Subject: Flame-cutting gantry for steel fabrication shops

Hello,

We equip small and medium steel fabrication shops, many of which still cut heavy plate by hand torch. We want to offer them a CNC gantry cutting machine with one oxy-fuel torch, complete with its track and cutting table. We expect to sell about 100 a year. Price matters a lot: this should sit in the lower middle of the market.

It must cut anywhere on a plate of 2,000 x 4,000 mm, up to 100 mm thick, so the table has to carry 6.3 tonnes. The rail gauge is 3 m, as our customers' floors are laid out for it. Those floors can be out by 5 mm up or down. The travelling part has to be set down by a small shop crane, so keep it below 600 kg, and no part of it may stand higher than 2.4 m.

We need 200 mm/s for moves between cuts, and parts true to 1 mm over a metre. The vertical axis must carry 8.5 kg, torch included. Plates are seldom flat, so the torch will sometimes be lowered onto the steel. That mustn't bend anything.

The halls are full of slag, scale and grinding dust. Whatever the plate lies on will get cut too, and one person must be able to replace it without tools. An operator must be able to stop the machine from its controls and from either side of the gantry. A stop has to shut the gas as well, and nothing may restart by itself.

Power is 220 V single phase, 2 kW at most, through an IEC 60309 16 A inlet. Cutting oxygen at 8 bar, heating oxygen at 5 bar and propane at 0.7 bar come in separate hoses with EN 560 unions, G1/4 for oxygen and G3/8 left-hand for fuel. All lines hang from an overhead festoon that the machine has to tow.

Kind regards

---

**What the plate and the hall ask for**

The torch must reach more than 2,000 x 4,000 mm, so I set 2,350 mm across and 4,832 mm along the track. I estimate the gantry at 530 kg. The side with the controls carries up to about 310 kg of that when the carriage stands at its end. I ramp to 200 mm/s in 0.25 s, which is 0.8 m/s².

**A table that is allowed to burn**

1. *Loose slats.* A welded grid would have to be cut out once it's burnt. I use 32 flat bars of 100 x 5 mm, 2,240 mm long, dropped into combs at 150 mm pitch. Each weighs 8.8 kg and lifts out by hand.
2. *Slat strength.* The heaviest plate puts about 2.4 kN on each slat, or 1.2 N/mm. Over the 1,085 mm between combs, wL²/8 gives 177 N m and 21 MPa. A slat burnt to half its depth sees about 85 MPa.
3. *Table frame.* The middle 80 x 80 x 4 tube takes about 10.8 N/mm between legs 1,050 mm apart, which gives 54 MPa. The table stands on its own feet, so the track doesn't carry the blow of a dropped plate. One foot may stand 5 mm low and another 5 mm high, which would leave some up to 10 mm off the floor. So each of the 18 feet comes with steel leaves of 1, 2, 2, 3 and 5 mm, which make up packs of 3 to 13 mm; on a level floor they are 8 mm, like the girders' sole plates.

**Two rails, three metres apart**

4. *Rail.* I choose machined T90 guide rail. Its 16 mm blade gives a running top, two guiding flanks and a seat for the rack. A plain crane rail would need a separate guide and rack bed.
5. *Uneven floor.* Each welded girder stands on six jack bolts that level it by 7 mm each way. Shims of 0 to 4 mm under the rail pads take out the girder's bow, and slotted clips line the rail up by 4 mm each way.
6. *One side guides.* On the main truck, two pairs of rollers 1,145 mm apart grip the blade. The far truck's rollers stand 1 mm off theirs, so a small gauge error can't jam the gantry. Flat wheels, 76 mm in diameter and 40 mm wide, carry the weight.
7. *Both sides drive.* With one drive, the far side's 240 kg would lag by 190 N plus 30 N of rolling drag. Over 3 m that is 660 N m, or about 580 N on each roller pair. A give of 0.1 mm at one pair becomes 0.26 mm at the far rail, so each truck gets its own motor. Each also homes on its own cam, which squares the gantry.

**Teeth that stay together in dirt**

8. *Force.* The main side needs 250 N for its mass, 45 N for the rotor, 30 N for rolling and about 100 N for the festoon: 425 N. At the pinion's 20 mm radius that is 8.5 N m, or 0.85 N m at the motor through 10:1. I rate each drive at 500 N. The stepper holds 4.5 N m, and the gearbox is good for 40 N m.
9. *Speed.* One motor turn moves 12.57 mm, so 200 mm/s needs 955 rpm.
10. *Sprung mesh.* A fixed pinion needs backlash to survive rack joints and slag. Mine sits on a slide, and two springs of 17.3 N/mm, pressed by 17 mm, push it in with 590 N. At 500 N of drive the teeth part with 500 × tan 20° = 182 N. Screws move the slide 6 mm out of mesh for service.
11. *Same drive across.* The carriage needs far less force, but one gearbox and pinion for all three rack drives keep spares simple, and the motors differ only by the track's brakes.

**A beam that holds threads as well as weight**

12. *Section.* The beam is a 280 x 200 x 8 tube of about 183 kg. It sags 0.07 mm under itself and its guides, and 0.02 mm under a 35 kg carriage at mid-span. Stiffness would allow a thinner wall, but 8 mm gives the M8 screws of mast and buffers one diameter of thread.
13. *Guides.* Profile rails with recirculating balls suffer in grinding dust. I use aluminium strips with two 10 mm steel shafts and four grooved rollers, the lower pair on eccentrics. The overhanging lifter tips with about 35 N m. Over 231 mm between roller rows, that is 150 N.
14. *Seats.* Strips welded under guides and rack are ground together with the beam's feet, since welding pulls the tube out of true.

**Letting the nozzle land**

15. *Screw lift.* A rack or belt would drop the torch without a brake. A Tr14x3 screw has a lead angle of 4.4° and holds by friction. At 500 rpm it gives 25 mm/s. It lifts about 13 kg, or 130 N, and is rated at 200 N.
16. *Float.* The slide hangs under the nut on two shoulder screws with 4 mm of free travel. When the nozzle lands, the nut runs on alone and opens a touch switch. The nozzle bears only the hanging weight, and the float gives 4/25 = 0.16 s for the switch to trip and the motor to stop.
17. *Height.* The nozzle travels from 250 to 450 mm above the floor. A 100 mm plate tops out at 390 mm.

**Gas in the open, power inside**

18. *Mast.* An 800 mm mast with a tow arm takes the festoon's pull. Mains run down inside it. The gas hoses stay outside mast and beam, where a leak can't collect, and the unions at the mast's head are in the open.
19. *Chain.* Three hoses and two cables reach the carriage through a drag chain of 150 mm bend radius. Motor cables run inside the beam.
20. *Stops.* Latching buttons on the console and behind both beam ends act on a two-channel safety relay. It cuts the drives and lets the track's brakes and the normally closed gas valves shut. Restarting takes the reset button and then START.
21. *Brakes.* Without brakes the gantry would roll on after a stop and could crush someone: 13 J, rotors included, against about 60 N of drag is some 0.2 m. Each track motor has a spring-applied brake of only 1 N m, or 500 N at the rack, so that the teeth stay in mesh. With both shut, 13 J against 1,060 N is 12 mm, and the 0.1 s that I allow for relay, contactor and brakes to act adds 20 mm. The brakes sit on top of the motors, 32 mm high, and slide out with the drive.

**Making a hundred a year**

No part repays a casting or moulding tool at this number.

- Girders, table, trucks, beam and mast: S235, laser-cut or sawn, then welded. Faces that must be true are finished after welding.
- Covers, cabinet and console: mainly DC01 sheet, laser-cut and folded, with 4 mm tapped frames where thin sheet can't hold a thread.
- Slides, carriage plate, lifter and torch clamps: aluminium 6061-T6, mostly milled in two or three set-ups.
- Wheels, axles, the drive slides' shafts and the ram: C45, turned. Wheels are hardened and ground, and the ram is ground and chromed.
- Scrapers: hardened 420 stainless.
- Bought: rails, racks, pinions, guides, rollers, motors, gearboxes, lead screw, drag chain, torch, valves, controller and electrical units.

**Putting it together in the hall**

1. Level and anchor the girders. Lay shims, pads and rails, then fit racks and cams.
2. Pack up the table's feet until all of them bear, anchor it and drop in the slats.
3. Set the trucks on the rails with their pinions drawn out, set the eccentrics, then let the springs close the mesh.
4. Lower the beam onto one dowel per truck and leave its bolts loose.
5. Hang the carriage on the upper guide, then fit the lower rollers and the cross drive.
6. Fit valves, covers, bellows, torch and igniter.
7. Lay the chain. Fit mast, cabinet and console, then hoses and cables.
8. Draw out the far truck's pinion, as its brake would hold the truck. Square the beam, which can turn 4 mm per metre in its 13 mm bolt holes. Tighten it, let the pinion back in, test the stops and check for leaks.

For service, each truck's side cover comes off and the whole drive slides out sideways.

**Check against the brief**

- Plate 2,000 x 4,000 mm: met, with 2,350 x 4,832 mm of travel.
- 100 mm thick, 6.3 t: met for table strength (at most 85 MPa, in a half-burnt slat, against a yield of 235 MPa) and for headroom (60 mm). The cut is to be tested. The size 2 nozzle doesn't suit every thickness, so a set of nozzles for plate up to 100 mm must come with the machine. It isn't in the model yet.
- 3 m gauge: met, drawn at 3,000 mm.
- Floor out by 5 mm: met, 7 mm each way for the track and 5 mm each way for the table, by steel packs of 3 to 13 mm under each of its 18 feet.
- Below 600 kg: estimated at 530 kg, to be weighed.
- Below 2.4 m: met, 2.11 m at the tow arm.
- 200 mm/s: to be tested, as it depends on motor torque at 955 rpm.
- 1 mm over a metre: to be tested.
- 8.5 kg on the lift: met, 130 N of weight and about 25 N of friction against 200 N.
- Landing on the plate: to be tested.
- Replaceable supports: met, 8.8 kg and no tools.
- Stops: provided at all three places; function to be tested. The gantry's run-on is about 32 mm by calculation, and must be measured before release.
- 220 V, 2 kW: met; the two supplies deliver 756 W at most.
- Inlet and unions: met, with an IEC 60309 inlet for 16 A, G1/4 for both oxygen lines and G3/8 left-hand for propane.
- Gas at 8, 5 and 0.7 bar: the lines are separate, but no pressure rating is set for valves and hoses. Before release I must specify both for these pressures, and the oxygen parts for oxygen service.
- Towing the festoon: to be tested, as its 100 N of pull is assumed.
- Slag and dust: to be tested.
- Price: not costed.

Three weak spots stay open. A height sensor, encoders and a breakaway torch mount would cure them, and the buyer has still to be asked whether the price allows these. There is no height sensor, so the operator follows a warped plate by hand. The steppers have no encoders, so lost steps go unnoticed. The float protects against landing, but not against hitting a tipped part sideways.

design.py (build123d, millimetres) builds the pieces and their assembly, and ends with product, the parts list, where each made piece names the folder of its shop programs. Its other words: bodies: what moves as one, the first standing still; joins: how the copies of a body hold; joints: a tree, each at 0 in the pose drawn; stops: copies that meet at the end of a range; loops: pins that close a linkage; couples: gears, screws, belts and cables; followers: pushed along until they touch; springs: their two ends; cables: drawn only; order: each copy with the way it comes from, and how far; show: about six seconds of the product at work; stands: false if it is held, hung or bolted down; mounted: what a wall, door or bench holds; yearly: how many are made in a year; spec: the ratings, loads, sizes and flows of such a product; drives: what moves each axis; tools: tool points with their payload. Part 1 of 5:

FILE: design.py
"""Gantry CNC cutting machine, 3 m gauge, with one oxy-fuel torch, on its track and over its slat table."""
import math
from functools import cache

from build123d import *


UP, DOWN, RIGHT, LEFT, REAR, FRONT = (0, 0, 1), (0, 0, -1), (1, 0, 0), (-1, 0, 0), (0, 1, 0), (0, -1, 0)
BOTH = (-1, 1)
MAIN, FAR = BOTH  # the two sides of the machine
CLEAR = {3: 3.4, 4: 4.5, 5: 5.5, 6: 6.6, 8: 9, 10: 11}  # clearance holes, ISO 273
SINK = {5: (10, 5.5), 6: (11, 7)}  # counterbores: diameter, depth
LEAD_IN = 0.5
EDGE_BREAK = 0.3  # on the cut edges of pieces that are too large to tumble
GROUND_OFF = 0.5  # the seats on beam and trucks are ground after welding, as the mill is too short for them
FRAME_T = 4  # tapped frames and strips behind thin sheet
SEAL_W, SEAL_T, SEAL_PRESSED = 18, 2, 1.4  # foam under the doors

# Racks and pinions
MODULE, PINION_TEETH, RACK_TEETH, RACK_SIDE = 2, 20, 200, 20
TOOTH = math.pi * MODULE
RACK_L = RACK_TEETH * TOOTH
RACK_PITCH = RACK_L / 6
RACK_SCREWS = [RACK_PITCH * (k - 2.5) for k in range(6)]
PINION_R = MODULE * PINION_TEETH / 2
MESH = RACK_SIDE - MODULE + PINION_R - 0.2  # back of the rack to the pinion's axis; the springs take up the backlash
BUTT_GAP = 0.2
RACK_HOLE = 8  # back of the cross rack to its screws

# Track; a section's origin is on the floor under the middle of its rail, +x outward
GAUGE = 3000
TRACK_Y, TRACK_RACKS = 62 * TOOTH, 5
SECTION_L = TRACK_RACKS * RACK_L / 2  # two sections a side; the track may run on at the front
GIRDER_L, GIRDER_W, GIRDER_H, GIRDER_T, WEB_T = 3140, 175, 228, 10, 8  # H girder welded from flats
GIRDER_Z, SOLE_L, SOLE_T, JACK_L = 15, 110, 8, 40  # each girder stands on six jack bolts, which level it by +-7
GIRDER_TOP = GIRDER_Z + GIRDER_H
RIB_W, RIB_SNIPE, RIB_YS = 75, 15, (-1490, 0, 1490)
JACKS, ANCHORS = ([(s * 60, y + side * 30) for y in RIB_YS for s in BOTH] for side in BOTH)  # beside the ribs
ANCHOR_HOLE = 14
PAD_W, PAD_T, PAD_YS = 60, 10, [612.3 * (k - 2.5) for k in range(6)]
SHIM_T = 2  # a pack under each pad, made up from 0 to 4 to take out the girder's bow and drawn as one leaf
FISH_W, FISH_Y, CLIP_X, CLIP_H = 140, 40, 62, 16
SLOT_PLAY = 4  # each way, in the slots of the rail clips and the limit cams
RAIL_W, RAIL_H, RAIL_TOE, BLADE_W, BLADE_H = 90, 75, 8, 16, 42  # ISO 7465 T90/B
RAIL_TOP = GIRDER_TOP + SHIM_T + PAD_T + RAIL_H
RACK_DROP = 31  # rail top to the middle of the rack
STOP_T, STOP_HORN, STOP_BUFFER = 15, 47, (67, 300)  # below the rail top, on the outer side
BUFFER_STUD = {30: 8, 20: 6}
CAM_X, CAM_Y, CAM_L, CAM_H, CAM_W, CAM_T, CAM_RAMP = -92, 1465, 140, 57, 45, 3, (25, 10)  # holds the switch open up to the buffer
CAM_FOOT_L, CAM_SCREWS = 60, [(35, s * 15) for s in BOTH]
CAM_TREAD = (8, 22)  # lies under the plunger wherever the rail is lined up

# Table; two sections
TABLE_YS, TABLE_L, TABLE_X, TABLE_TUBE, TABLE_WALL, TABLE_TOP = (-1040, 1360), 2396, 1100, 80, 4, 180
TIE_YS, TABLE_FOOT, TABLE_FOOT_T, TABLE_ANCHOR_Y = (-1050, 0, 1050), (120, 170), 8, 64
TABLE_PACK = 8  # steel leaves under each foot, made up from 3 to 13 to follow the floor and drawn as one; level with the sole plates
SLAT_L, SLAT_H, SLAT_T, SLAT_YS = 2240, 100, 5, [150 * (k - 7.5) for k in range(16)]
COMB_X, COMB_T, COMB_H, COMB_BACK, COMB_FLOOR, COMB_FINGER = 1085, 6, 100, 25, 10, 50
COMB_TIP_R = 2
WORK_Z = TABLE_TOP + COMB_FLOOR + SLAT_H
WORK_X, WORK_Y, WORK_T = (-900, 1200), (-2200, 2550), 12
WORK_CUT = (430, -1900, -990)
WORK_HOLES = [(-790, -900), (-240, 20), (300, -905), (380, -1130), (20, -1260), (60, -1490), (770, 900)]

# Trucks; the origin is over the rail, under the middle of the beam, at the truck's lower edge, +x outward
TRUCK_Z, TRUCK_W, TRUCK_WALL, NOSE_Y, TAIL_Y = 308, 200, 8, -705, 530
DECK_H, SHOULDER_H, TRUCK_H, PEDESTAL_Y, SHOULDER_Y = 300, 407, 512, 197, 307
TRUCK_IN = TRUCK_W - 2 * TRUCK_WALL
TRUCK_L, TRUCK_MID = TAIL_Y - NOSE_Y, (TAIL_Y + NOSE_Y) / 2
DECK_T, DECK_LEG, TOP_PAD_T = 4, 23, 15 - GROUND_OFF
BULGE_X, BULGE_Z, BULGE_TOP, NOTCH_W, NOTCH_H = 146, 202, 253, 66, 27
COVER_T, COVER_TOP, COVER_SCREW_Z, COVER_LOW_Z, COVER_SLOPE = 1.5, 276, 264, 22, 20
COVER_YS = [396 * (k - 1.5) for k in range(4)]
LUG_L, LUG_W, LUG_T = 31, 24, 5
DRIVE_WINDOW = (224, 255)  # the whole drive slides out through it
HAND_HOLE, HAND_HOLE_YS = (130, 120, 170), (-610, 435)  # length, height, middle
SCRAPER_W, SCRAPER_H, SCRAPER_T, SCRAPER_X, SCRAPER_Z = 90, 30, 3, 31, 39
WHEEL_D, WHEEL_W, WHEEL_YS = 76, 40, (-580, 405)
AXLE_Z, AXLE_D = RAIL_TOP - TRUCK_Z + WHEEL_D / 2, 25
BEARINGS = {"6205": (25, 33.6, 52, 15), "6000": (10, 15.1, 26, 8)}  # bore, land, outside, width
ROLLER_YS, ROLLER_PLATE_W, ROLLER_PLATE_T, ROLLER_PLATE_Z, ROLLER_X = (-660, 485), 64, 12, 33, 25.5
ROLLER_D, ROLLER_W = 35, 15.9  # LR5201
BUSH_D, BUSH_GAP, BUSH_AF, THROW = 18, 7, 24, 1  # roller bushes and their eccentricity
PLUNGER_X, PLUNGER_OUT, PLUNGER_STROKE = -77, 41, 5
PLUNGER_Z = ROLLER_PLATE_Z - 3  # each switch is screwed up or down to suit its cam, and locked by a nut
SHELF_L, SHELF_T, SHELF_WINDOW = 260, 10, 100
WAY_D = 50  # cable ways
PAD_BOLTS = [(x, s * 178) for x in (-82, 0, 82) for s in BOTH]
PAD_PIVOT, SQUARING_HOLE = (41, 178), 13  # the beam turns on one dowel, +-4 mm a metre within its bolt holes

# Turned pieces: (diameter, length) from one end to the other
AXLE = [(36, 4), (24.99, 199), (20, 31)]
AXLE_SLEEVE, AXLE_SLEEVE_BORE, AXLE_SLEEVE_SEAT = [(31.95, 86)], [(25.05, 86)], 32  # slides in the outer wall
AXLE_SPACER, AXLE_SPACER_BORE = [(32, 77)], [(25.2, 77)]
WHEEL, WHEEL_BORE, WHEEL_GROOVE = [(WHEEL_D, WHEEL_W)], [(46, 5), (51.98, 35)], (55, 35, 2.15)  # seat N6 between shoulder and circlip, DIN 472 groove
ROLLER_BUSH, ROLLER_BUSH_BORE = [(17, 2), (25, 5), (17.97, 11)], [(12.1, 18)]
ROLLER_SPACER, ROLLER_SPACER_BORE = ROLLER_BUSH[:2], [(ROLLER_BUSH_BORE[0][0], BUSH_GAP)]
TRACK_SHAFT, CROSS_SHAFT = [(15.94, 138), (10, 18)], [(15.98, 4), (28, 36), (15.94, 94), (10, 18)]
CROSS_SHAFT_THREAD, TOMMY_Z, SUNK_HEAD = 23, 32, 22.4  # tapped end, hole for a holding bar, ISO 10642 M10 head
SPRING_SEAT, SPRING_SEAT_BORE = [(30, 3), (20.4, 42)], [(10.5, 3), (16.5, 42)]
POST_HEAD, POST_HEAD_BORE = [(140, 50)], [(70, 50)]
SPIGOT, SPIGOT_BORE = [(69.9, 7), (66, 10), (69.9, 31), (59.6, 6)], [(50, 54)]
PLATE_BOSS, PLATE_BOSS_BORE = [(20, 12)], [(6, 12)]
RAM, RAM_BORE = [(29.96, 380)], [(16, 380)]
RAM_BUSH, RAM_BUSH_BORE = [(46, 12), (38.08, 20)], [(30.1, 32)]  # the press closes the bore by 0.05
PILLAR, PILLAR_BORE = [(10, 45)], [(5.5, 45)]
SWIVEL_DISC = [(50, 22), (19.96, 36)]
DISC_SLOT_W, DISC_SLOT_FLOOR, DOG_TIP, DISC_FLAT_W, DISC_FLAT = 4.5, 4, 7.5, 8, 9.4  # a dog point in the slot allows +-44 degrees; the flat is upright
TORCH_PINION = [(7.95, 10), (19, 8), (7.95, 40)]
PINION_BUSH, PINION_BUSH_BORE = [(26, 4), (20.05, 19.8)], [(8, 23.8)]
KNOB, KNOB_BORE = [(50, 15), (22, 13)], [(0, 10), (8, 18)]

# Rack drives; the origin is on the pinion's axis under the slide, +x away from the rack
RATIO = 10
NEMA, NEMA_PILOT, NEMA_PITCH = 86, 73, 69.6  # NEMA 34
NEMA_HOLES = [(a * NEMA_PITCH / 2, b * NEMA_PITCH / 2) for a in BOTH for b in BOTH]
GEARBOX_H, STEPPER_H, STEPPER_FLANGE = 86, 80, 10
BRAKE_D, BRAKE_H = 66, 32  # on top of the track's steppers; low enough to pass the drive window
SLIDE_W, SLIDE_BED, SLIDE_T, SLIDE_H, EAR_L, EAR_RIM = 88, 89, 12, 30, 40, 18
TRACK_EAR, TRACK_SHAFT_Y, CROSS_EAR, CROSS_SHAFT_Y = -24, 80, -36, 65
PINION_Z, PINION_W, PINION_HUB = -46, 19, 14
SLEEVE_BORE, SLEEVE_D, SLEEVE_L, SLEEVE_FLANGE = 16, 20, 18, 2
BACK_OFF, RUN_IN = 6, 2  # out of the rack; room to follow a rack that strays
DRAW_Y, DRAW_THREAD, DRAW_FREE = 60, 30, 3  # screws that hold a slide out of mesh; at work their heads stand free
SUPPORT_X = (TRACK_EAR - RUN_IN - SLEEVE_FLANGE - SLEEVE_L, TRACK_EAR + EAR_L + BACK_OFF + SLEEVE_FLANGE + SLEEVE_L)
TRACK_SHAFT_END, TRACK_DOG_X = SUPPORT_X[1] + RUN_IN, TRACK_EAR + EAR_L / 2
TRACK_GROOVE_D, TRACK_GROOVE_W, TRACK_GROOVE_Z = 12, 4.2, TRACK_SHAFT_END - TRACK_DOG_X  # a dog point in it takes the spring's pull
SUPPORT_W, SUPPORT_H, SUPPORT_GAP_H, SUPPORT_THREAD = 56, 46, 33, 15
SUPPORT_SCREWS = [(x, s * 19) for x in (SUPPORT_X[0] + SLEEVE_L / 2, SUPPORT_X[1] - SLEEVE_L / 2) for s in BOTH]
SPRING_D, SPRING_WIRE, SPRING_COILS, SPRING_FITTED, SPRING_FREE = 28, 3.5, 6, 48, 65
DRIVE_X, DRIVE_Z = BLADE_W / 2 + MESH, 28
GUARD_W, GUARD_T, GUARD_TIP, GUARD_ZS, GUARD_TAB, GUARD_SCREW_Y = 70, 5, -13, (-43, -1), 48, 18

# Beam; the origin is its middle
BEAM_L, BEAM_W, BEAM_H, BEAM_WALL, BEAM_R, BEAM_END_T, BEAM_FOOT_T = 3204, 280, 200, 8, 12, 6, 12 - GROUND_OFF
BEAM_Z = TRUCK_Z + TRUCK_H + BEAM_FOOT_T + BEAM_H / 2
HATCH_W, HATCH_H, HATCH_T, HATCH_RIM = 176, 160, 2, 25
HATCH_SCREWS = [(a * 77, b * 69) for a in BOTH for b in BOTH]
GUIDE_L, GUIDE_W, GUIDE_T, GUIDE_Z, GUIDE_ROD, ROD_Z, ROD_OUT = 2800, 32, 15, 81, 10, 14, 9
GUIDE_XS = [50 * (k - 27.5) for k in range(56)]
SEAT_T = 6  # welded strips under the guides and the rack, ground in one holding with the beam's feet
FACE_HOLE_D, FACE_HOLE_X = 5, 415
CROSS_RACK_Y = -94 - MESH
CROSS_RACK_XS = [s * RACK_L / 2 + x for s in BOTH for x in RACK_SCREWS]
NAME_X, NAME_L, NAME_H, NAME_T = 820, 616, 120, 1
NAME_SCREWS = [(a * 300, b * 52) for a in BOTH for b in BOTH]
SWITCH_X, SWITCH_Z, SWITCH_T, SWITCH_SCREWS = 1440, 76, 22, (-24, -10)
SWITCH_PIVOT, SWITCH_ROLLER = (22, -4), (-55, 42)
SWITCH_WAY_D = 10
BUMP_X, BUMP_Y, BUMP_L, BUMP_W, BUMP_H, BUMP_Z, BUMP_SCREWS = 1300, -57, 65, 30, 25, 18, (28, 52)  # behind the rack
TRAY_X, TRAY_W, TRAY_H, TRAY_T = (20, 1420), 120, 22, 3
CABLE_WAY = (-240, 66)
BEAM_STOP_X, BUTTON_HOLE = 1540, 22.5  # stop buttons in the rear wall, IEC 60947 22 mm mounting
HOSE_Y, HOSE_PITCH, HOSE_CLAMP, HOSE_CLAMP_RIM = 29, 15, 20, 13  # the hoses lie in the open, behind the mast and on the beam
HOSE_CLAMP_XS, HOSE_CLAMP_ZS = (-1280, -990, -700, -410), (300, 520)
MAST_X, MAST_Y, MAST_W, MAST_WALL, MAST_R = -1515, -55, 100, 4, 8
MAST_H = 800
MAST_FOOT, MAST_FOOT_T, MAST_HEAD_T, MAST_WAY = 144, 8, 12, 88
MAST_EARTH_YS, HOSE_END_L = (61, 110), 38  # on the foot and on the beam
MAST_BOLTS = [(a * 60, b * 60) for a in BOTH for b in BOTH]
HEAD_REAR, INLET_XS, INLET_Y = 150, (40, 0, -40), 105  # the head overhangs the mast, so that every gas union is outside it
MAINS_HOLE, MAINS_FLANGE_T, MAINS_REAR, MAINS_SCREWS = 44, 5, 20, [(a * 23.5, b * 23.5) for a in BOTH for b in BOTH]  # IEC 60309 inlet, 16 A
TOW_Y, TOW_W, TOW_T, TOW_RISE, TOW_R, TOW_TAIL = 130, 100, 10, 200, 50, 60
TOW_CLAMP_Z, TOW_EYE_D, TOW_EYE_RIM = 175, 12, 18
G14, G38, G14_PITCH = 13.157, 16.662, 1.337  # ISO 228 G1/4 and G3/8, which have one pitch
GASES, UNIONS = ("oxygen", "oxygen", "fuel"), {"oxygen": (G14, 17), "fuel": (G38, 19)}  # EN 560 thread and nut: oxygen right-hand, fuel left-hand
BULKHEAD_NUT_H, UNION_FREE, UNION_DEPTH = 5, 3, 11  # a union closes on its seat with thread to spare; the cone seat is drawn flat
INLET_SHANK = MAST_HEAD_T + BULKHEAD_NUT_H + UNION_FREE + UNION_DEPTH

# Cabinet; the origin is the middle of its lower front edge
BOX_X, BOX_L, BOX_H, BOX_D, BOX_T, BOX_RIM, DOOR_T = -990, 700, 300, 220, 2, 18, 1.5
ARM_X, ARM_Y, ARM_W, ARM_T, ARM_BOLT_YS = 130, (-70, 215), 45, 20, (140, 195)
MAIN_SWITCH_Z, MAIN_SWITCH_L, BOX_EARTH, DOOR_EARTH = -95, 50, (230, 180), (-200, -90)
BOX_WAY_X, BOX_WAY_Y, BEAM_WAY_Z = 60, 165, 20
BOX_DOOR_SCREWS = [(165 * k, s * 139) for k in range(-2, 3) for s in BOTH] + [(s * 339, 0) for s in BOTH]
FAN, FAN_T, FAN_Y, FAN_SCREWS = 80, 25, 155, [(a * 35.75, b * 35.75) for a in BOTH for b in BOTH]
VENT_D, AIR_FILTER, AIR_FILTER_T = 74, 86, 10
PANEL_L, PANEL_H, PANEL_T, PANEL_SCREWS = 640, 250, 4, [(a * 308, b * 113) for a in BOTH for b in BOTH]
DRIVER_AT, DRIVER_SCREWS = [(x, 35) for x in (150, 210, 270)], [(0, s * 70) for s in BOTH]
SUPPLY_AT, SUPPLY_SCREWS = (-8, 62), [(s * 119, 0) for s in BOTH]
FILTER_AT, FILTER_SCREWS = (220, -90), [(s * 40, 0) for s in BOTH]
EARTH_AT = (130, -90)
FOOT = 2  # mounting feet of the bought units
HAT_AT, HAT_L, HAT_H, HAT_SCREWS = (-100, -65), 380, 7.5, [(s * 175, 0) for s in BOTH]
ON_HAT_RAIL = {"Breaker": 50, "Mains terminals": 10, "Contactor": -35, "Safety relay": -72, "Control supply": -108, "Terminal block": -200}
TERMINAL_H = 60
BOARD_AT, BOARD_L, BOARD_W, BOARD_T, BOARD_LIFT = (-220, 50), 160, 100, 1.6, 10
BOARD_SCREWS = [(x, s * 45) for x in (-75, 0, 75) for s in BOTH]
BOARD_SUPPLY, BOARD_IN, BOARD_LIMITS, BOARD_OUT, BOARD_PLUG_H = (-62, -33), (0, -33), (52, -33), (0, 33), 10.2  # its plugs
MOTOR_D, MAINS_D, CONSOLE_D, STOP_D, LEAD_D, WIRE_D = 9, 10, 11, 6, 4, 3
ENTRIES = {  # each cable's diameter and its place in one of the two membranes of the floor
    MAIN: {"motor": (MOTOR_D, -11, -7), "mains": (MAINS_D, 2, -13), "console": (CONSOLE_D, 1, 1), "console stop": (STOP_D, 14, 3), "24 V": (LEAD_D, 9, 13),
           "stop": (LEAD_D, 2, 15), "X limit": (LEAD_D, 14, -8), "front limit": (LEAD_D, -5, 14), "rear limit": (LEAD_D, -12, 11)},
    FAR: {"motor": (MOTOR_D, -11, -7), "X motor": (MOTOR_D, 8, 9), "lifter": (MOTOR_D, -3, 9), "earth": (LEAD_D, 2, -12),
          "stop": (LEAD_D, 7, -3), "X limit": (LEAD_D, 14, -8), "far limit": (LEAD_D, 0, -3)}}

# Post and console; the console's origin is on the post's axis, under its floor
POST_Y, POST_D, POST_WALL, POST_H, FLANGE_D, FLANGE_T = -605, 89, 4, 180, 150, 10
FLANGE_BOLTS = [(a * 44, b * 44) for a in BOTH for b in BOTH]
POST_PAD, POST_PAD_T = (176, 140), 12
LOCK_Z, SWIVEL, SWIVEL_PIN_R = 14, -29, 50
LOCK_RELIEF = 18
SWIVEL_L, SWIVEL_W, SWIVEL_T, SWIVEL_BOLTS = 286, 130, 8, [(a * 122, b * 48) for a in BOTH for b in BOTH]
CONSOLE_W, CONSOLE_T, CONSOLE_FLOOR_T, CONSOLE_RIM = 400, 2, 5, 24
CHIN, LIP, KNEE, LEAN, FACE_L = (-205, 0), (-160, 100), (-20, 146), 12, 465
CONSOLE_BACK = 180
BROW = (KNEE[0] + FACE_L * math.sin(math.radians(LEAN)), KNEE[1] + FACE_L * math.cos(math.radians(LEAN)))
CONSOLE_H = BROW[1]
CONSOLE = [CHIN, LIP, KNEE, BROW, (CONSOLE_BACK, CONSOLE_H)]
CONSOLE_DOOR_SCREWS = [(s * 186, 135 * k) for k in range(-2, 3) for s in BOTH] + [(0, s * 288) for s in BOTH]
CNC_W, CNC_H, CNC_T, CNC_CASE = 310, 410, 6, (268, 376, 70)
CNC_SCREWS = [(a * 144, b * y) for y in (47, 193) for b in BOTH for a in BOTH]
CNC_RIVETS = [(a * x, b * y) for x, y in ((144, 140), (72, 198)) for a in BOTH for b in BOTH]
SCREEN_Y, SCREEN, SCREEN_FRAME = 77, (212, 164), (244, 196)
KEY, KEY_PITCH, KEY_TOP, SOFT_KEY_Y, SOFT_KEY_PITCH = 15, 18, -85, -51, 27
KEYS = [(x + i * KEY_PITCH, KEY_TOP - j * KEY_PITCH) for x, across, down in ((-100, 4, 5), (-9, 3, 3), (64, 3, 4)) for i in range(across) for j in range(down)] + [(64, KEY_TOP - 4 * KEY_PITCH)]
RUN_KEYS, USB_AT = [(-6, -149), (24, -149)], (100, -158)
KEY_MAT = (226, (-170, -72))
STRIP_W, STRIP_H, STRIP_T, STRIP_CASE = 372, 134, 2, (330, 96, 14)
STRIP_SCREWS = [(x, s * 58) for x in (-175, 0, 175) for s in BOTH]
CASE_PLAY, CASE_RIM = 3, 16
STOP_BUTTON_AT, RESET_BUTTON_AT, BUTTON_REAR = (20, 70), (90, 70), 45

# Carriage and lifter; the origin is on the ram's axis, at the lower edge of the cover
CARRIAGE_X, RAM_Y, LIFTER_Z = -38 * TOOTH, -227, BEAM_Z - 192
LIFTER_W, LIFTER_FRONT, LIFTER_BEVEL, LIFTER_T, SEAM_Z, LIFTER_H = 180, -49, 18, 2, 500, 640
PLATE_W, PLATE_FRONT, PLATE_BACK = LIFTER_W - 2 * LIFTER_T, 45, 57
NECK_Z, NECK_PLAY = 490, 1  # the plate is narrower where the welded head slides over it
LIFTER_SCREW_ZS = (50, 240, 437)
GROOVED_D, GROOVED_W, GROOVED_ROOT, GROOVED_X = 35, 16, 15.65, 62  # LFR5201-10
GROOVED_ZS = [BEAM_Z - LIFTER_Z + s * (GUIDE_Z + ROD_Z + GUIDE_ROD / 2 + GROOVED_ROOT) for s in BOTH]
CROSS_DRIVE_Z = BEAM_Z + BEAM_H / 2 + SEAT_T + RACK_SIDE - PINION_W - PINION_Z - LIFTER_Z
CROSS_JACK_Z, CROSS_JACK_ROOM = CROSS_DRIVE_Z + SLIDE_T / 2, 12
TRIP_Z, TRIP_T, TRIP_SCREW_X = 333, 8, 78
TRIP = [(92, 6), (104, -8), (170, -8), (170, -13), (135, -25), (84, -25), (84, -6)]  # one half
FOOT_T, TOP_Z, TOP_T, TOP_W, TOP_FRONT, END_SCREW_X, END_DOWEL_X = 20, 335, 25, 136, -32, 30, 45
END_DOWEL_D, END_DOWEL_SEAT, END_DOWEL_PLAY = 6, 10, 1  # in foot and top, one dowel enters a hole and the other a slot with this play each way
SHAFT_D, SHAFT_X, SHAFT_SEAT, SHAFT_END_PLAY = 16, 50, 10, 0.5
BLOCK_Z, BLOCK_L, BLOCK_FRONT, BLOCK_BACK, BLOCK_H, BALL_BUSH_D = 185, 140, -24, 22, 70, 28
KEEPERS = [(s * SHAFT_X, -18.6) for s in BOTH]  # their heads lap the ball bushes
RAM_D, RAM_SEAT, RAM_SCREW_ZS = 30, 32, (9, 23)
RAM_BUSH_SEAT, STRIKER_X, STRIKER_SEAT = 38, 26, 14
RAM_END = BLOCK_Z + RAM_SEAT - RAM[0][1]
SCREW_D, SCREW_LEAD, SCREW_END, NUT_D, NUT_FLANGE = 14, 3, 70, 22, 8  # Tr14x3
NUT_SCREWS = [(a * 12.5, b * 12.5) for a in BOTH for b in BOTH]
HANGER_THREAD, STAND_THREAD = 16, 18  # depth of their tapped holes
# The slide hangs under the nut on two shoulder screws. When the nozzle lands, the nut runs on alone and opens the touch switch
FLOAT, NUT_WAY, HANGER_D, HANGER_HOLE, HANGER_STUD, HANGERS = 4, 24, 8, 8.2, 11, [(s * 29, 0) for s in BOTH]
NUT_PLATE_L, NUT_PLATE_W, NUT_PLATE_T, TONGUE_W, TONGUE_Y = 74, 44, 8, 12, -34
NUT_PLATE_Z = BLOCK_Z + BLOCK_H + FLOAT
TOUCH_AT = (-20, 60.9)  # on the slide's front
STAND_W, STAND_SCREWS, CAP_T, MOTOR_PLATE_T = 62, [(a * 23, b * 23) for a in BOTH for b in BOTH], 3, 5
MOTOR_SCREWS, MOTOR_PILOT = [(s * 17.5, 0) for s in BOTH] + [(0, s * 17.5) for s in BOTH], 25
LIFT_MOTOR_H, COUPLING_Z, COUPLING_SCREW_ZS = 110, 373, (7, 24)
LIFT = (-155, 45)
OVERRUN, LIFT_STOPS = 1, [(s * 29, s * 13) for s in BOTH]  # dowels end the stroke within the overtravel of the limit switches
LOW_STOP_SEAT = FOOT_T + 24 - (BLOCK_Z + LIFT[0] - OVERRUN)
HIGH_STOP_SEAT = NUT_PLATE_Z + NUT_PLATE_T + LIFT[1] + OVERRUN + 32 - TOP_Z
MICRO_AT = [(STRIKER_X + s * 19, BLOCK_Z + BLOCK_H / 2 + end + s * 14) for end, s in zip(LIFT, BOTH)]  # the striker meets the lever, never the case
MICRO_SCREWS, MICRO_T, MICRO_PIVOT, MICRO_SWING = [(-11.1, -5.15), (11.1, 5.15)], 10, (-11, 8.6), 8  # V-152 microswitch
HEAD_WAY, HEAD_WAY_D = (-45, 590), 22
STRIP_AT, IGNITION_AT, UNIT_SCREW = (-60, 500), (60, 540), 32
BRACKET_T, BRACKET_Y, BRACKET_LOW = 3, 318, 398
CHEEK = [(PLATE_BACK, BRACKET_LOW), (74, BRACKET_LOW), (74, 474), (BRACKET_Y, 606), (BRACKET_Y, LIFTER_H + BRACKET_T), (PLATE_BACK, LIFTER_H + BRACKET_T)]
CHEEK_WINDOW = [(84, 510), (272, 611), (84, 611)]
BRACKET_SCREWS = [(s * 72, z) for z in (420, 615) for s in BOTH]
DECK_WAY, DECK_WAY_D, LID_WAY = (-50, 290), 32, (58, 28)
BAND_H, BAND_T, BAND_SCREW_YS, BAND_STRIP = 20, 1.5, (38, -15), ((-22, 44), 16)
BAND_PLAY = 0.15  # room for two coats of powder
HEAD_PANEL_W, HEAD_PANEL_H, HEAD_PANEL_T, HEAD_PANEL_Z = 140, 118, 1, 560
TOGGLES, SOCKETS, LEAD_OUT, LAMP = [(-35, 28), (-35, -18)], [(45, 45), (45, -36)], (45, 12), (18, 45)
PANEL_HOLE, PANEL_PLUG_END = 12.2, 34
HOOD_W, HOOD_H, HOOD_T, HOOD_FRONT, HOOD_TOP_REAR, HOOD_REAR, HOOD_LIP = 156, 83, 1.5, -105, -31, 11, 22
MANIFOLD_L, MANIFOLD_W, MANIFOLD_H, MANIFOLD_Y, MANIFOLD_SCREW_X = 140, 36, 24, -10, 36
MANIFOLD_SCREW_Y, PORT_DEPTH, GAS_BORE, PILOT_BORE = 10, 13, 7, 3.5
VALVE_XS = (-54, -18, 18, 54)  # cutting oxygen, preheat oxygen, fuel, igniter
VALVE_L, COIL_Y, VALVE_CAP_H, TAIL_L = 70, -26, 7, 30
NIPPLE_HEX, NIPPLE_L, VALVE_SEAT, VALVE_NUT_GRIP = 5, 15, 2, 8  # each valve goes straight on to a nipple and is held by its union nut
VALVE_Y = -MANIFOLD_W / 2 - NIPPLE_L - VALVE_SEAT
BOOT_D, BOOT_L, BOOT_T, BOOT_FOLDS, BOOT_PITCH = 58, 100, 1.5, 12, 6
BOOT_ROOT_D, BOOT_VENT_D, BOOT_VENT_Y = 36, 3, 22  # the breather looks down behind the ram, where the clamp shields it from sparks

# Torch and holder; the origin is on the torch's axis, in the middle of the holder
TORCH_Y, TORCH_D, TORCH_TIP, TORCH_NUT, TORCH_BARREL, TORCH_HEAD = -121, 32, -196, -157, (-112, 110), 130
CLAMP_W, CLAMP_H, CLAMP_Y, CLAMP_SCREW, CLAMP_SET_YS, SLIT = 52, 50, (-75, 32), (23, 14), (-65, -49), 2
CLAMP_ARM_W, CLAMP_STEP_Y, CLAMP_BLEND = 38, -22, 11
HOLDER_X, HOLDER_W, HOLDER_H, HOLDER_SCREW, DISC_SCREW_X = (-34, 44), 48, 62, (-25, 21), 17
SET_TEETH, SET_X, KEYWAY_W, KEYWAY_TO = 17, 28.5, 8, 22  # module 1
SET_BACKLASH, PINION_SEAT, DISC_SEAT = 0.1, 20, 20
KNOB_SCREW_Z = 22
IGNITER_X, STAY_X, STAY_W, STAY_T, STAY_Z, IGNITER_D = 92, (-24, 112), 44, 14, -72, 12
GAS_INLETS = [(4, -17), (-17, 8), (12, 14)]
TORCH_INLET, ARRESTOR_H, IGNITER_H, PLUG_AT = 196, 76, 164, (-36, 0, -62)
HAND_VALVES = [((0, 0, 148), (-1, -1.2, 0)), ((5, -5, 148), (1, -1, 0)), ((4, -17, 172), (0.2, -1, 0.55))]  # root, direction

# Drag chain
LINKS, LINK, LINK_H, LINK_W, CHAIN_R, CHAIN_Y, CHAIN_PIN = 26, 70, 60, 100, 150, 44, 20
LINK_HORN, CHAIN_FOOT = 12, 6
CHAIN_LIFT, CHAIN_END_L, CHAIN_SCREWS = LINK_H / 2 + 1, 60, [(48, s * 28) for s in BOTH]
CHAIN_FIXED = (101, BEAM_Z + BEAM_H / 2 + TRAY_T + CHAIN_LIFT)
CHAIN_MOVING = (CARRIAGE_X + 95, LIFTER_Z + LIFTER_H + BRACKET_T + CHAIN_LIFT)
HOSE_D, WRAP_D, BRANCH_WRAP_D = 13, 36, 22
FERRULE_D = 15  # each hose is crimped under a ferrule, drawn as part of its fitting
BUNDLE = [(-430, 1360, 216), (-510, 1281, 232), (-564, 1192, 248), (-583, 1095, 270), (-560, 1026, 307), (-498, 988, 346), (-418, 973, 346), (-352, 910, 282)]  # y, z, heading

# Travel
Y_RANGE = (-1939, 2893)
X_RANGE = (-1175 - CARRIAGE_X, 1175 - CARRIAGE_X)
SET_RANGE = (HOLDER_H / 2 - TORCH_BARREL[1], -HOLDER_H / 2 - STAY_Z - STAY_T)


# ---------------------------------------------------------------- features

def facing(up=UP, x=0, y=0, z=0, along=None):
    """The plane through a point that looks toward up; on upright planes the sketch's y is the height."""
    up = Vector(up).normalized()
    return Plane((x, y, z), x_dir=along or (RIGHT if abs(up.Z) > 0.999 else Vector(UP).cross(up)), z_dir=up)


def at(x=0, y=0, z=0, up=UP, along=None):
    return Location(facing(up, x, y, z, along))


def punch(d, spots):
    """Round holes in the open sketch."""
    with Locations(*spots):
        Circle(d / 2, mode=Mode.SUBTRACT)


def outline(points, mode=Mode.ADD):
    """A polygon in the open sketch."""
    turning = sum(a[0] * b[1] - a[1] * b[0] for a, b in zip(points, points[1:] + points[:1]))
    Polygon(*(points if turning > 0 else points[::-1]), align=None, mode=mode)


def corners(sketch, points):
    return [v for v in sketch.vertices() if any(math.dist((v.X, v.Y), p) < 0.01 for p in points)]


def block(xs, ys, zs, mode=Mode.ADD):
    """A box in the open part; each size is a (from, to) pair, or a width about zero."""
    spans = [sorted(s) if isinstance(s, tuple) else (-s / 2, s / 2) for s in (xs, ys, zs)]
    with Locations(tuple(sum(s) / 2 for s in spans)):
        Box(*(b - a for a, b in spans), mode=mode)


def boss(d, length, up=UP, points=((0, 0, 0),), mode=Mode.ADD):
    """Cylinders in the open part, rising from points."""
    with Locations(*[at(*p, up=up) for p in points]):
        Cylinder(d / 2, length, align=(Align.CENTER, Align.CENTER, Align.MIN), mode=mode)


def drill(d, depth, up=UP, points=((0, 0, 0),), lead=0):
    """Holes in the open part, from a face that looks toward up, with a lead-in if asked."""
    boss(d, depth, -Vector(up), points, Mode.SUBTRACT)
    if lead:
        with Locations(*[at(*p, up=up) for p in points]):
            Cone(d / 2, d / 2 + lead, lead, align=(Align.CENTER, Align.CENTER, Align.MAX), mode=Mode.SUBTRACT)


def pin_slot(d, play, depth, plane):
    """A slot with a lead-in in the open part, in which a pin has so much play each way along the plane's x."""
    for width, amount, taper in ((d, depth, 0), (d + 2 * LEAD_IN, LEAD_IN, 45)):
        with BuildSketch(plane) as slot:
            SlotCenterToCenter(2 * play, width)
        extrude(slot.sketch, amount=-amount, taper=taper, mode=Mode.SUBTRACT)


def counterbore(m, depth, up, points):
    drill(CLEAR[m], depth, up, points)
    drill(*SINK[m], up, points)


def hexagon(af, length, up=UP, point=(0, 0, 0), mode=Mode.ADD):
    with BuildSketch(facing(up, *point)) as flats:
        RegularPolygon(af / 2, 6, major_radius=False)
    extrude(flats.sketch, amount=length, mode=mode)


def shifted(points, t):
    """The line through points, moved t to its left."""
    ways = [(Vector(b) - Vector(a)).normalized() for a, b in zip(points, points[1:])]
    lefts = [Vector(-w.Y, w.X) for w in ways]
    return [tuple(Vector(p) + (a + b) * (t / (1 + a.dot(b))))[:2] for p, a, b in zip(points, lefts[:1] + lefts, lefts + lefts[-1:])]


def folded(points, t, plane):
    """Section of a sheet that lies t thick to the left of the line through points, bent at an inner radius of t."""
    other = shifted(points, t)
    with BuildSketch(plane) as strip:
        outline(points + other[::-1])
        for a, b, c, twin in zip(points, points[1:], points[2:], other[1:]):
            left = (Vector(b) - Vector(a)).cross(Vector(c) - Vector(b)).Z > 0
            fillet(corners(strip, [b]), 2 * t if left else t)
            fillet(corners(strip, [twin]), t if left else 2 * t)
    return strip.sketch


def flat_rims(part):
    """The cut edges on both faces of a flat sheet, or both ends of a tube, without round holes."""
    return [e for e in part.faces().filter_by(Axis.Z).edges() if not e.is_closed]


def folded_rims(part, t):
    """The cut edges on both faces of a folded sheet, without its round holes."""
    across = lambda e: math.isclose(e.length, t, abs_tol=1e-4)
    return [e for cut in part.faces() if any(map(across, cut.edges())) for e in cut.edges() if not across(e) and not e.is_closed]


def break_edges(edges, size):
    """Chamfers edges of the open part; a size of 0 leaves the blank as it is cut."""
    if size:
        chamfer(edges, size)


def box_tube(w, h, wall, r, plane=Plane.XY):
    with BuildSketch(plane) as tube:
        RectangleRounded(w, h, r)
        RectangleRounded(w - 2 * wall, h - 2 * wall, r - wall, mode=Mode.SUBTRACT)
    return tube.sketch


def contour(steps, lead):
    """(radius, z) along stepped diameters, with a chamfer at both ends; lead is negative for a bore."""
    points, z = [], 0
    for d, length in steps:
        points += [(d / 2, z), (d / 2, z + length)]
        z += length
    first, last = points[0][0], points[-1][0]
    if lead:
        points[-1:] = [(last, z - abs(lead)), (last - lead, z)]
        if first:
            points[:1] = [(first - lead, 0), (first, abs(lead))]
    return points


def spun(points, mode=Mode.ADD):
    """Revolves a (radius, z) outline in the open part."""
    with BuildSketch(Plane.XZ) as half:
        outline(points)
    revolve(half.sketch, Axis.Z, mode=mode)


def length_of(steps):
    return sum(length for _, length in steps)


def turned(steps, bore=None, bore_lead=0):
    inside = contour(bore, -bore_lead) if bore else [(0, 0), (0, length_of(steps))]
    spun(contour(steps, LEAD_IN) + inside[::-1])


def gear(module, teeth, backlash, plane=Plane.XY):
    """Section of a 20 degree involute wheel, with a tooth on +x."""
    pitch_r, pressure = module * teeth / 2, math.radians(20)
    base, root, tip = pitch_r * math.cos(pressure), pitch_r - 1.25 * module, pitch_r + module
    involute = lambda r: math.tan(math.acos(min(base / r, 1))) - math.acos(min(base / r, 1))
    half = lambda r: (math.pi * module / 2 - backlash) / (2 * pitch_r) + involute(pitch_r) - involute(r)
    spot = lambda r, a: (r * math.cos(a), r * math.sin(a))
    with BuildSketch(plane) as wheel:
        with BuildLine():
            for k in range(teeth):
                a, b = (2 * math.pi * n / teeth for n in (k, k + 1))
                for s in BOTH:
                    Line(*[spot(r, a + s * half(r)) for r in (root, base)])
                    ThreePointArc(*[spot(r, a + s * half(r)) for r in (base, pitch_r, tip)])
                ThreePointArc(spot(tip, a - half(tip)), spot(tip, a), spot(tip, a + half(tip)))
                ThreePointArc(spot(root, a + half(root)), spot(root, (a + b) / 2), spot(root, b - half(root)))
        make_face()
    return wheel.sketch


def rack_teeth(module, teeth, line):
    """(height, place) along 20 degree rack teeth whose pitch line lies at that height; a gap is in the middle."""
    pitch, slope = math.pi * module, math.tan(math.radians(20))
    half = lambda h: pitch / 4 - 0.025 * module - h * slope
    flank = ((-1.25 * module, -1), (module, -1), (module, 1), (-1.25 * module, 1))
    return [(line + h, (k + 0.5 - teeth / 2) * pitch + s * half(h)) for k in range(teeth) for h, s in flank]


def panel_plane(a, b):
    """The middle of the console's face that rises from a to b."""
    return facing((0, a[1] - b[1], b[0] - a[0]), 0, (a[0] + b[0]) / 2, (a[1] + b[1]) / 2, RIGHT)


# ---------------------------------------------------------------- track and table

def make_sole_plate():
    with BuildPart() as p:
        with BuildSketch():
            RectangleRounded(GIRDER_W, SOLE_L, 3)
            punch(ANCHOR_HOLE, [(x, y) for x, y in ANCHORS if abs(y) < SOLE_L])
        extrude(amount=SOLE_T)
    return p.part


def make_girder_foot():
    with BuildPart() as p:
        block(GIRDER_W, GIRDER_L, (0, GIRDER_T))
        drill(ANCHOR_HOLE, GIRDER_T, DOWN, ANCHORS)
        drill(10, GIRDER_T, DOWN, JACKS)
    return p.part


def make_girder_web():
    with BuildPart() as p:
        Box(WEB_T, GIRDER_L, GIRDER_H - 2 * GIRDER_T)
    return p.part


def make_girder_cap():
    with BuildPart() as p:
        block(GIRDER_W, GIRDER_L, (0, GIRDER_T))
        drill(10, GIRDER_T, DOWN, [(s * CLIP_X, y) for y in PAD_YS for s in BOTH])
        drill(6, GIRDER_T, DOWN, [(CAM_X + x, s * CAM_Y + y) for x, y in CAM_SCREWS for s in BOTH])
    return p.part


def make_girder_rib():
    half = GIRDER_H / 2 - GIRDER_T
    with BuildPart() as p:
        with BuildSketch():
            outline([(0, RIB_SNIPE - half), (RIB_SNIPE, -half), (RIB_W, -half), (RIB_W, half), (RIB_SNIPE, half), (0, half - RIB_SNIPE)])
        extrude(amount=WEB_T / 2, both=True)
    return p.part


def rail_packing(t):
    with BuildPart() as p:
        with BuildSketch():
            RectangleRounded(GIRDER_W, PAD_W, 3)
            punch(CLEAR[10], [(s * CLIP_X, 0) for s in BOTH])
        extrude(amount=t)
    return p.part


def make_rail_pad():
    return rail_packing(PAD_T)


def make_rail_shim():
    return rail_packing(SHIM_T)


def make_fishplate():
    with BuildPart() as p:
        with BuildSketch():
            RectangleRounded(GIRDER_W, FISH_W, 3)
            punch(CLEAR[10], [(a * CLIP_X, b * FISH_Y) for a in BOTH for b in BOTH])
        extrude(amount=PAD_T)
    return p.part


def make_end_stop():
    side = GIRDER_W / 2
    with BuildPart() as p:
        with BuildSketch() as s:
            horn = [(side, RAIL_TOP - GIRDER_Z), (STOP_HORN, RAIL_TOP - GIRDER_Z), (STOP_HORN, GIRDER_H)]
            outline([(-side, GIRDER_H), (-side, 0), (side, 0)] + horn)
            fillet(corners(s, horn), 8)
            punch(8, [STOP_BUFFER])
        extrude(amount=STOP_T / 2, both=True)
    return p.part


def make_limit_cam():
    (run, rise), (inner, outer), end = CAM_RAMP, CAM_TREAD, CAM_L / 2
    tread = [(end, CAM_H - rise), (end - run, CAM_H), (run - end, CAM_H), (-end, CAM_H - rise)]
    with BuildPart() as p:
        extrude(folded([(inner, CAM_H), (0, CAM_H), (0, 0), (CAM_W, 0)], CAM_T, Plane.XZ), amount=CAM_FOOT_L / 2, both=True)
        extrude(folded(tread, CAM_T, Plane.YZ.offset(inner)), amount=outer - inner)
        with BuildSketch():
            with Locations(*CAM_SCREWS):
                SlotCenterToCenter(2 * SLOT_PLAY, CLEAR[6], rotation=90)
        extrude(amount=CAM_T, mode=Mode.SUBTRACT)
    return p.part


def table_tube(length, edge=0):
    with BuildPart() as p:
        extrude(box_tube(TABLE_TUBE, TABLE_TUBE, TABLE_WALL, 2 * TABLE_WALL), amount=length / 2, both=True)
        break_edges(flat_rims(p.part), edge)
    return p.part


def make_table_side():
    return table_tube(TABLE_L, EDGE_BREAK)


def make_table_tie():
    return table_tube(TABLE_X - TABLE_TUBE)


def make_table_leg():
    return table_tube(TABLE_TOP - TABLE_TUBE - TABLE_FOOT_T - TABLE_PACK)


def make_table_pack():
    with BuildPart() as p:
        with BuildSketch():
            RectangleRounded(*TABLE_FOOT, 8)
            punch(ANCHOR_HOLE, [(0, s * TABLE_ANCHOR_Y) for s in BOTH])
        extrude(amount=TABLE_PACK)
    return p.part


def make_table_foot():
    with BuildPart() as p:
        with BuildSketch():
            RectangleRounded(*TABLE_FOOT, 8)
            punch(ANCHOR_HOLE, [(0, s * TABLE_ANCHOR_Y) for s in BOTH])
            punch(10, [(0, 0)])  # vents the leg
        extrude(amount=TABLE_FOOT_T)
    return p.part


def make_slat_comb(edge=EDGE_BREAK):
    standing = (Align.CENTER, Align.MIN)
    with BuildPart() as p:
        with BuildSketch() as s:
            Rectangle(TABLE_L, COMB_BACK, align=standing)
            with Locations(*[(y, 0) for y in SLAT_YS]):
                Rectangle(COMB_FINGER, COMB_H, align=standing)
            with Locations(*[(y, COMB_FLOOR) for y in SLAT_YS]):
                Rectangle(SLAT_T + 1, COMB_H, align=standing, mode=Mode.SUBTRACT)
            fillet(s.vertices().group_by(Axis.Y)[-1], COMB_TIP_R)
        extrude(amount=COMB_T / 2, both=True)
        break_edges(flat_rims(p.part), edge)
    return p.part


def make_slat():
    with BuildPart() as p:
        block(SLAT_L, SLAT_T, (0, SLAT_H))
    return p.part


def make_work_plate():
    x, y0, y1 = WORK_CUT
    with BuildPart() as p:
        block(WORK_X, WORK_Y, (0, WORK_T))
        block((x, WORK_X[1]), (y0, y1), (0, WORK_T), Mode.SUBTRACT)
        drill(70, WORK_T, DOWN, WORK_HOLES)
    return p.part


# ---------------------------------------------------------------- trucks

def wall_outline(axle_hole):
    half = [(SHOULDER_Y, DECK_H - DECK_LEG), (SHOULDER_Y, DECK_H), (PEDESTAL_Y, SHOULDER_H), (PEDESTAL_Y, TRUCK_H - TOP_PAD_T)]
    front, rear = NOSE_Y + TRUCK_WALL, TAIL_Y - TRUCK_WALL
    outline([(front, DECK_H - DECK_LEG), (front, 0), (rear, 0), (rear, DECK_H - DECK_LEG)] + half + [(-y, z) for y, z in half[::-1]])
    punch(axle_hole, [(y, AXLE_Z) for y in WHEEL_YS])


def make_inner_wall(edge=EDGE_BREAK):
    with BuildPart() as p:
        with BuildSketch():
            wall_outline(AXLE_D)
        extrude(amount=TRUCK_WALL / 2, both=True)
        break_edges(flat_rims(p.part), edge)
    return p.part


def make_outer_wall(edge=EDGE_BREAK):
    length, head = DRIVE_WINDOW
    with BuildPart() as p:
        with BuildSketch():
            wall_outline(AXLE_SLEEVE_SEAT)
            RectangleRounded(length, 2 * head, 8, mode=Mode.SUBTRACT)
            with Locations(*[(y, HAND_HOLE[2]) for y in HAND_HOLE_YS]):
                RectangleRounded(*HAND_HOLE[:2], 15, mode=Mode.SUBTRACT)
            punch(5, [(TRUCK_MID + y, COVER_SCREW_Z) for y in COVER_YS])
        extrude(amount=TRUCK_WALL / 2, both=True)
        break_edges(flat_rims(p.part), edge)
    return p.part


def make_nose_plate():
    side, notch = TRUCK_W / 2, NOTCH_W / 2
    with BuildPart() as p:
        with BuildSketch() as s:
            outline([(-side, 0), (-notch, 0), (-notch, NOTCH_H), (notch, NOTCH_H), (notch, 0), (BULGE_X, 0), (BULGE_X, BULGE_Z), (side, BULGE_TOP), (side, DECK_H), (-side, DECK_H)])
            fillet(corners(s, [(side, DECK_H), (-side, DECK_H)]), 2 * DECK_T)
            fillet(corners(s, [(BULGE_X, BULGE_Z)]), 4)
            punch(5, [(k * SCRAPER_X, SCRAPER_Z) for k in BOTH])
        extrude(amount=TRUCK_WALL / 2, both=True)
    return p.part


def deck_section():
    side = TRUCK_W / 2
    return folded([(side, -DECK_LEG), (side, 0), (-side, 0), (-side, -DECK_LEG)], DECK_T, Plane.XZ)


def make_front_deck():
    with BuildPart() as p:
        extrude(deck_section(), amount=-NOSE_Y - TRUCK_WALL - SHOULDER_Y)
    return p.part

def make_post_deck():
    y = POST_Y + SHOULDER_Y
    with BuildPart() as p:
        add(make_front_deck())
        drill(WAY_D, DECK_T, UP, [(0, y)])
        drill(CLEAR[8], DECK_T, UP, [(a, y + b) for a, b in FLANGE_BOLTS])
    return p.part


def make_post_pad():
    with BuildPart() as p:
        with BuildSketch():
            RectangleRounded(*POST_PAD, 6)
            punch(WAY_D + 20, [(0, 0)])
            punch(8, FLANGE_BOLTS)
        extrude(amount=-POST_PAD_T)
    return p.part


def make_rear_deck():
    with BuildPart() as p:
        extrude(deck_section(), amount=TAIL_Y - TRUCK_WALL - SHOULDER_Y)
    return p.part


def make_shoulder():
    line = [(SHOULDER_Y - PEDESTAL_Y, DECK_H - SHOULDER_H), (0, 0), (0, TRUCK_H - TOP_PAD_T - SHOULDER_H)]
    with BuildPart() as p:
        extrude(folded(line, DECK_T, Plane.YZ), amount=TRUCK_IN / 2, both=True)
    return p.part


def joint_pad(bolt_hole, t, edge):
    with BuildPart() as p:
        with BuildSketch():
            Rectangle(TRUCK_W, 2 * PEDESTAL_Y)
            punch(bolt_hole, PAD_BOLTS)
            punch(WAY_D + 20, [(0, 0)])
        extrude(amount=t)
        drill(8, t, UP, [(*PAD_PIVOT, t)], LEAD_IN)
        break_edges(flat_rims(p.part), edge)
    return p.part


def make_top_pad(edge=EDGE_BREAK):
    return joint_pad(10, TOP_PAD_T, edge)


def make_roller_plate():
    with BuildPart() as p:
        block(TRUCK_IN, ROLLER_PLATE_W, (0, ROLLER_PLATE_T))
        drill(BUSH_D, ROLLER_PLATE_T, DOWN, [(s * ROLLER_X, 0) for s in BOTH], LEAD_IN)
        drill(12, ROLLER_PLATE_T, DOWN, [(PLUNGER_X, 0)])
    return p.part


def make_drive_shelf():
    with BuildPart() as p:
        with BuildSketch():
            Rectangle(TRUCK_IN, SHELF_L)
            with Locations((DRIVE_X + SHELF_WINDOW / 2, 0)):
                RectangleRounded(2 * SHELF_WINDOW, SHELF_WINDOW, 6, mode=Mode.SUBTRACT)
            punch(CLEAR[6], [(DRIVE_X + x, s * TRACK_SHAFT_Y + y) for x, y in SUPPORT_SCREWS for s in BOTH])
        extrude(amount=SHELF_T)
    return p.part


def make_cover_lug():
    with BuildPart() as p:
        block(LUG_L, LUG_W, (-LUG_T, 0))
        drill(5, LUG_T)
    return p.part


def cover_seats():
    """Where the side cover's screws enter the truck, about the cover's middle: in the wall, and in the lugs."""
    rise = Vector(TRUCK_W / 2 - BULGE_X, 0, BULGE_TOP - BULGE_Z).normalized()
    slope = Vector(BULGE_X, 0, BULGE_Z) + rise * COVER_SLOPE
    wall = [at(TRUCK_W / 2, y, COVER_SCREW_Z, RIGHT) for y in COVER_YS]
    return wall, [seat for y in COVER_YS[::3] for seat in (at(slope.X, y, slope.Z, (rise.Z, 0, -rise.X)), at(BULGE_X, y, COVER_LOW_Z, RIGHT))]


def make_side_cover(edge=EDGE_BREAK):
    line = [(TRUCK_W / 2, COVER_TOP), (TRUCK_W / 2, BULGE_TOP), (BULGE_X, BULGE_Z), (BULGE_X, 0)]
    with BuildPart() as p:
        extrude(folded(line, COVER_T, Plane.XZ), amount=TRUCK_L / 2, both=True)
        for seats in cover_seats():
            with Locations(*seats):
                Cylinder(CLEAR[6] / 2, 4 * COVER_T, mode=Mode.SUBTRACT)
        break_edges(folded_rims(p.part, COVER_T), edge)
    return p.part


def make_scraper():
    low = RAIL_TOP - TRUCK_Z - SCRAPER_Z + 0.5
    with BuildPart() as p:
        with BuildSketch():
            with Locations((0, low + SCRAPER_H / 2)):
                RectangleRounded(SCRAPER_W, SCRAPER_H, 2)
            with Locations(*[(s * SCRAPER_X, 0) for s in BOTH]):
                SlotOverall(9, CLEAR[5], rotation=90, mode=Mode.SUBTRACT)
        extrude(amount=SCRAPER_T)
    return p.part


def make_wheel():
    d, z, width = WHEEL_GROOVE
    with BuildPart() as p:
        turned(WHEEL, WHEEL_BORE, LEAD_IN)
        boss(d, width, UP, [(0, 0, z)], Mode.SUBTRACT)
    return p.part


def make_axle():
    with BuildPart() as p:
        turned(AXLE)
    return p.part


def make_axle_spacer():
    with BuildPart() as p:
        turned(AXLE_SPACER, AXLE_SPACER_BORE)
    return p.part


def make_axle_sleeve():
    with BuildPart() as p:
        turned(AXLE_SLEEVE, AXLE_SLEEVE_BORE)
    return p.part


def make_roller_bush():
    with BuildPart() as p:
        turned(ROLLER_BUSH, ROLLER_BUSH_BORE)
    return p.part


def make_roller_spacer():
    with BuildPart() as p:
        turned(ROLLER_SPACER, ROLLER_SPACER_BORE)
    return p.part


def make_eccentric_bush():
    nose, collar, pilot = ROLLER_BUSH
    with BuildPart() as p:
        turned([nose, (BUSH_D, collar[1]), pilot])
        hexagon(BUSH_AF, collar[1], UP, (0, 0, nose[1]))
        drill(*ROLLER_BUSH_BORE[0], DOWN, [(THROW, 0)])
    return p.part


# ---------------------------------------------------------------- rack drives

def drive_slide(ear, shaft_y):
    """The bed for a NEMA 34 gearbox between two ears, in the open part."""
    with BuildSketch() as plan:
        Rectangle(SLIDE_W, NEMA)
        with Locations((ear + EAR_L / 2, 0)):
            Rectangle(EAR_L, 2 * (shaft_y + EAR_RIM))
        fillet(corners(plan, [(x, s * NEMA / 2) for x in (ear, ear + EAR_L) for s in BOTH]), 6.5)
    extrude(plan.sketch, amount=SLIDE_H)
    block(SLIDE_W, SLIDE_BED, (SLIDE_T, SLIDE_H), Mode.SUBTRACT)
    drill(NEMA_PILOT, SLIDE_T, UP, [(0, 0, SLIDE_T)], LEAD_IN)
    counterbore(5, SLIDE_T, DOWN, NEMA_HOLES)
    drill(5, 10, RIGHT, [(SLIDE_W / 2, s * GUARD_SCREW_Y, SLIDE_T / 2) for s in BOTH])


def make_track_slide():
    with BuildPart() as p:
        drive_slide(TRACK_EAR, TRACK_SHAFT_Y)
        drill(SLEEVE_BORE, EAR_L, RIGHT, [(TRACK_EAR + EAR_L, s * TRACK_SHAFT_Y, SLIDE_H / 2) for s in BOTH], LEAD_IN)
        drill(6, DRAW_THREAD, RIGHT, [(TRACK_EAR + EAR_L, s * DRAW_Y, SLIDE_H / 2) for s in BOTH])
        for s in BOTH:
            drill(6, EAR_RIM, (0, s, 0), [(TRACK_DOG_X, s * (TRACK_SHAFT_Y + EAR_RIM), SLIDE_H / 2)])
    return p.part


def make_cross_slide():
    with BuildPart() as p:
        drive_slide(CROSS_EAR, CROSS_SHAFT_Y)
        drill(SLEEVE_D, EAR_L, RIGHT, [(CROSS_EAR + EAR_L, s * CROSS_SHAFT_Y, SLIDE_H / 2) for s in BOTH], LEAD_IN)
    return p.part


def make_slide_support():
    inner, outer = SUPPORT_X
    with BuildPart() as p:
        block(SUPPORT_X, SUPPORT_W, (0, SUPPORT_H))
        block((inner + SLEEVE_L, outer - SLEEVE_L), SUPPORT_W, (0, SUPPORT_GAP_H), Mode.SUBTRACT)
        drill(SLEEVE_D, outer - inner, RIGHT, [(outer, 0, SLIDE_H / 2)])
        drill(CLEAR[6], SLEEVE_L, RIGHT, [(outer, s * (TRACK_SHAFT_Y - DRAW_Y), SLIDE_H / 2) for s in BOTH])
        drill(6, SUPPORT_THREAD, UP, [(x, y, SUPPORT_H) for x, y in SUPPORT_SCREWS])
    return p.part


def make_pinion_guard():
    back, side, (low, high) = SLIDE_W / 2 + GUARD_T, GUARD_W / 2, GUARD_ZS
    with BuildPart() as p:
        extrude(folded([(GUARD_TIP, -side), (back, -side), (back, side), (GUARD_TIP, side)], GUARD_T, Plane.XY.offset(low)), amount=high - low)
        block((SLIDE_W / 2, back), GUARD_TAB, (high, SLIDE_T))
        drill(CLEAR[5], GUARD_T, RIGHT, [(back, s * GUARD_SCREW_Y, SLIDE_T / 2) for s in BOTH])
    return p.part


def make_track_shaft():
    with BuildPart() as p:
        turned(TRACK_SHAFT)
        with BuildSketch(Plane.XZ):
            with Locations((TRACK_GROOVE_D / 2, TRACK_GROOVE_Z)):
                Rectangle(TRACK_GROOVE_D, TRACK_GROOVE_W, align=(Align.MIN, Align.CENTER))
        revolve(axis=Axis.Z, mode=Mode.SUBTRACT)
        chamfer(p.edges(Select.LAST).filter_by(GeomType.CIRCLE).group_by(SortBy.RADIUS)[-1], EDGE_BREAK)
    return p.part


def make_cross_shaft():
    collar = CROSS_SHAFT[1][0]
    with BuildPart() as p:
        turned(CROSS_SHAFT)
        drill(10, CROSS_SHAFT_THREAD, DOWN)
        drill(6, collar, RIGHT, [(collar / 2, 0, TOMMY_Z)])
    return p.part


def make_spring_seat():
    with BuildPart() as p:
        turned(SPRING_SEAT, SPRING_SEAT_BORE)
    return p.part


def make_mesh_spring():
    with BuildPart() as p:
        boss(SPRING_D, SPRING_FITTED)
        drill(SPRING_D - 2 * SPRING_WIRE, SPRING_FITTED, DOWN)
    return p.part


# ---------------------------------------------------------------- beam, mast and cabinet

def clamp_screws(lines):
    """Where the two screws stand in a clamp for so many hoses."""
    return [s * ((lines - 1) * HOSE_PITCH / 2 + HOSE_CLAMP_RIM) for s in BOTH]
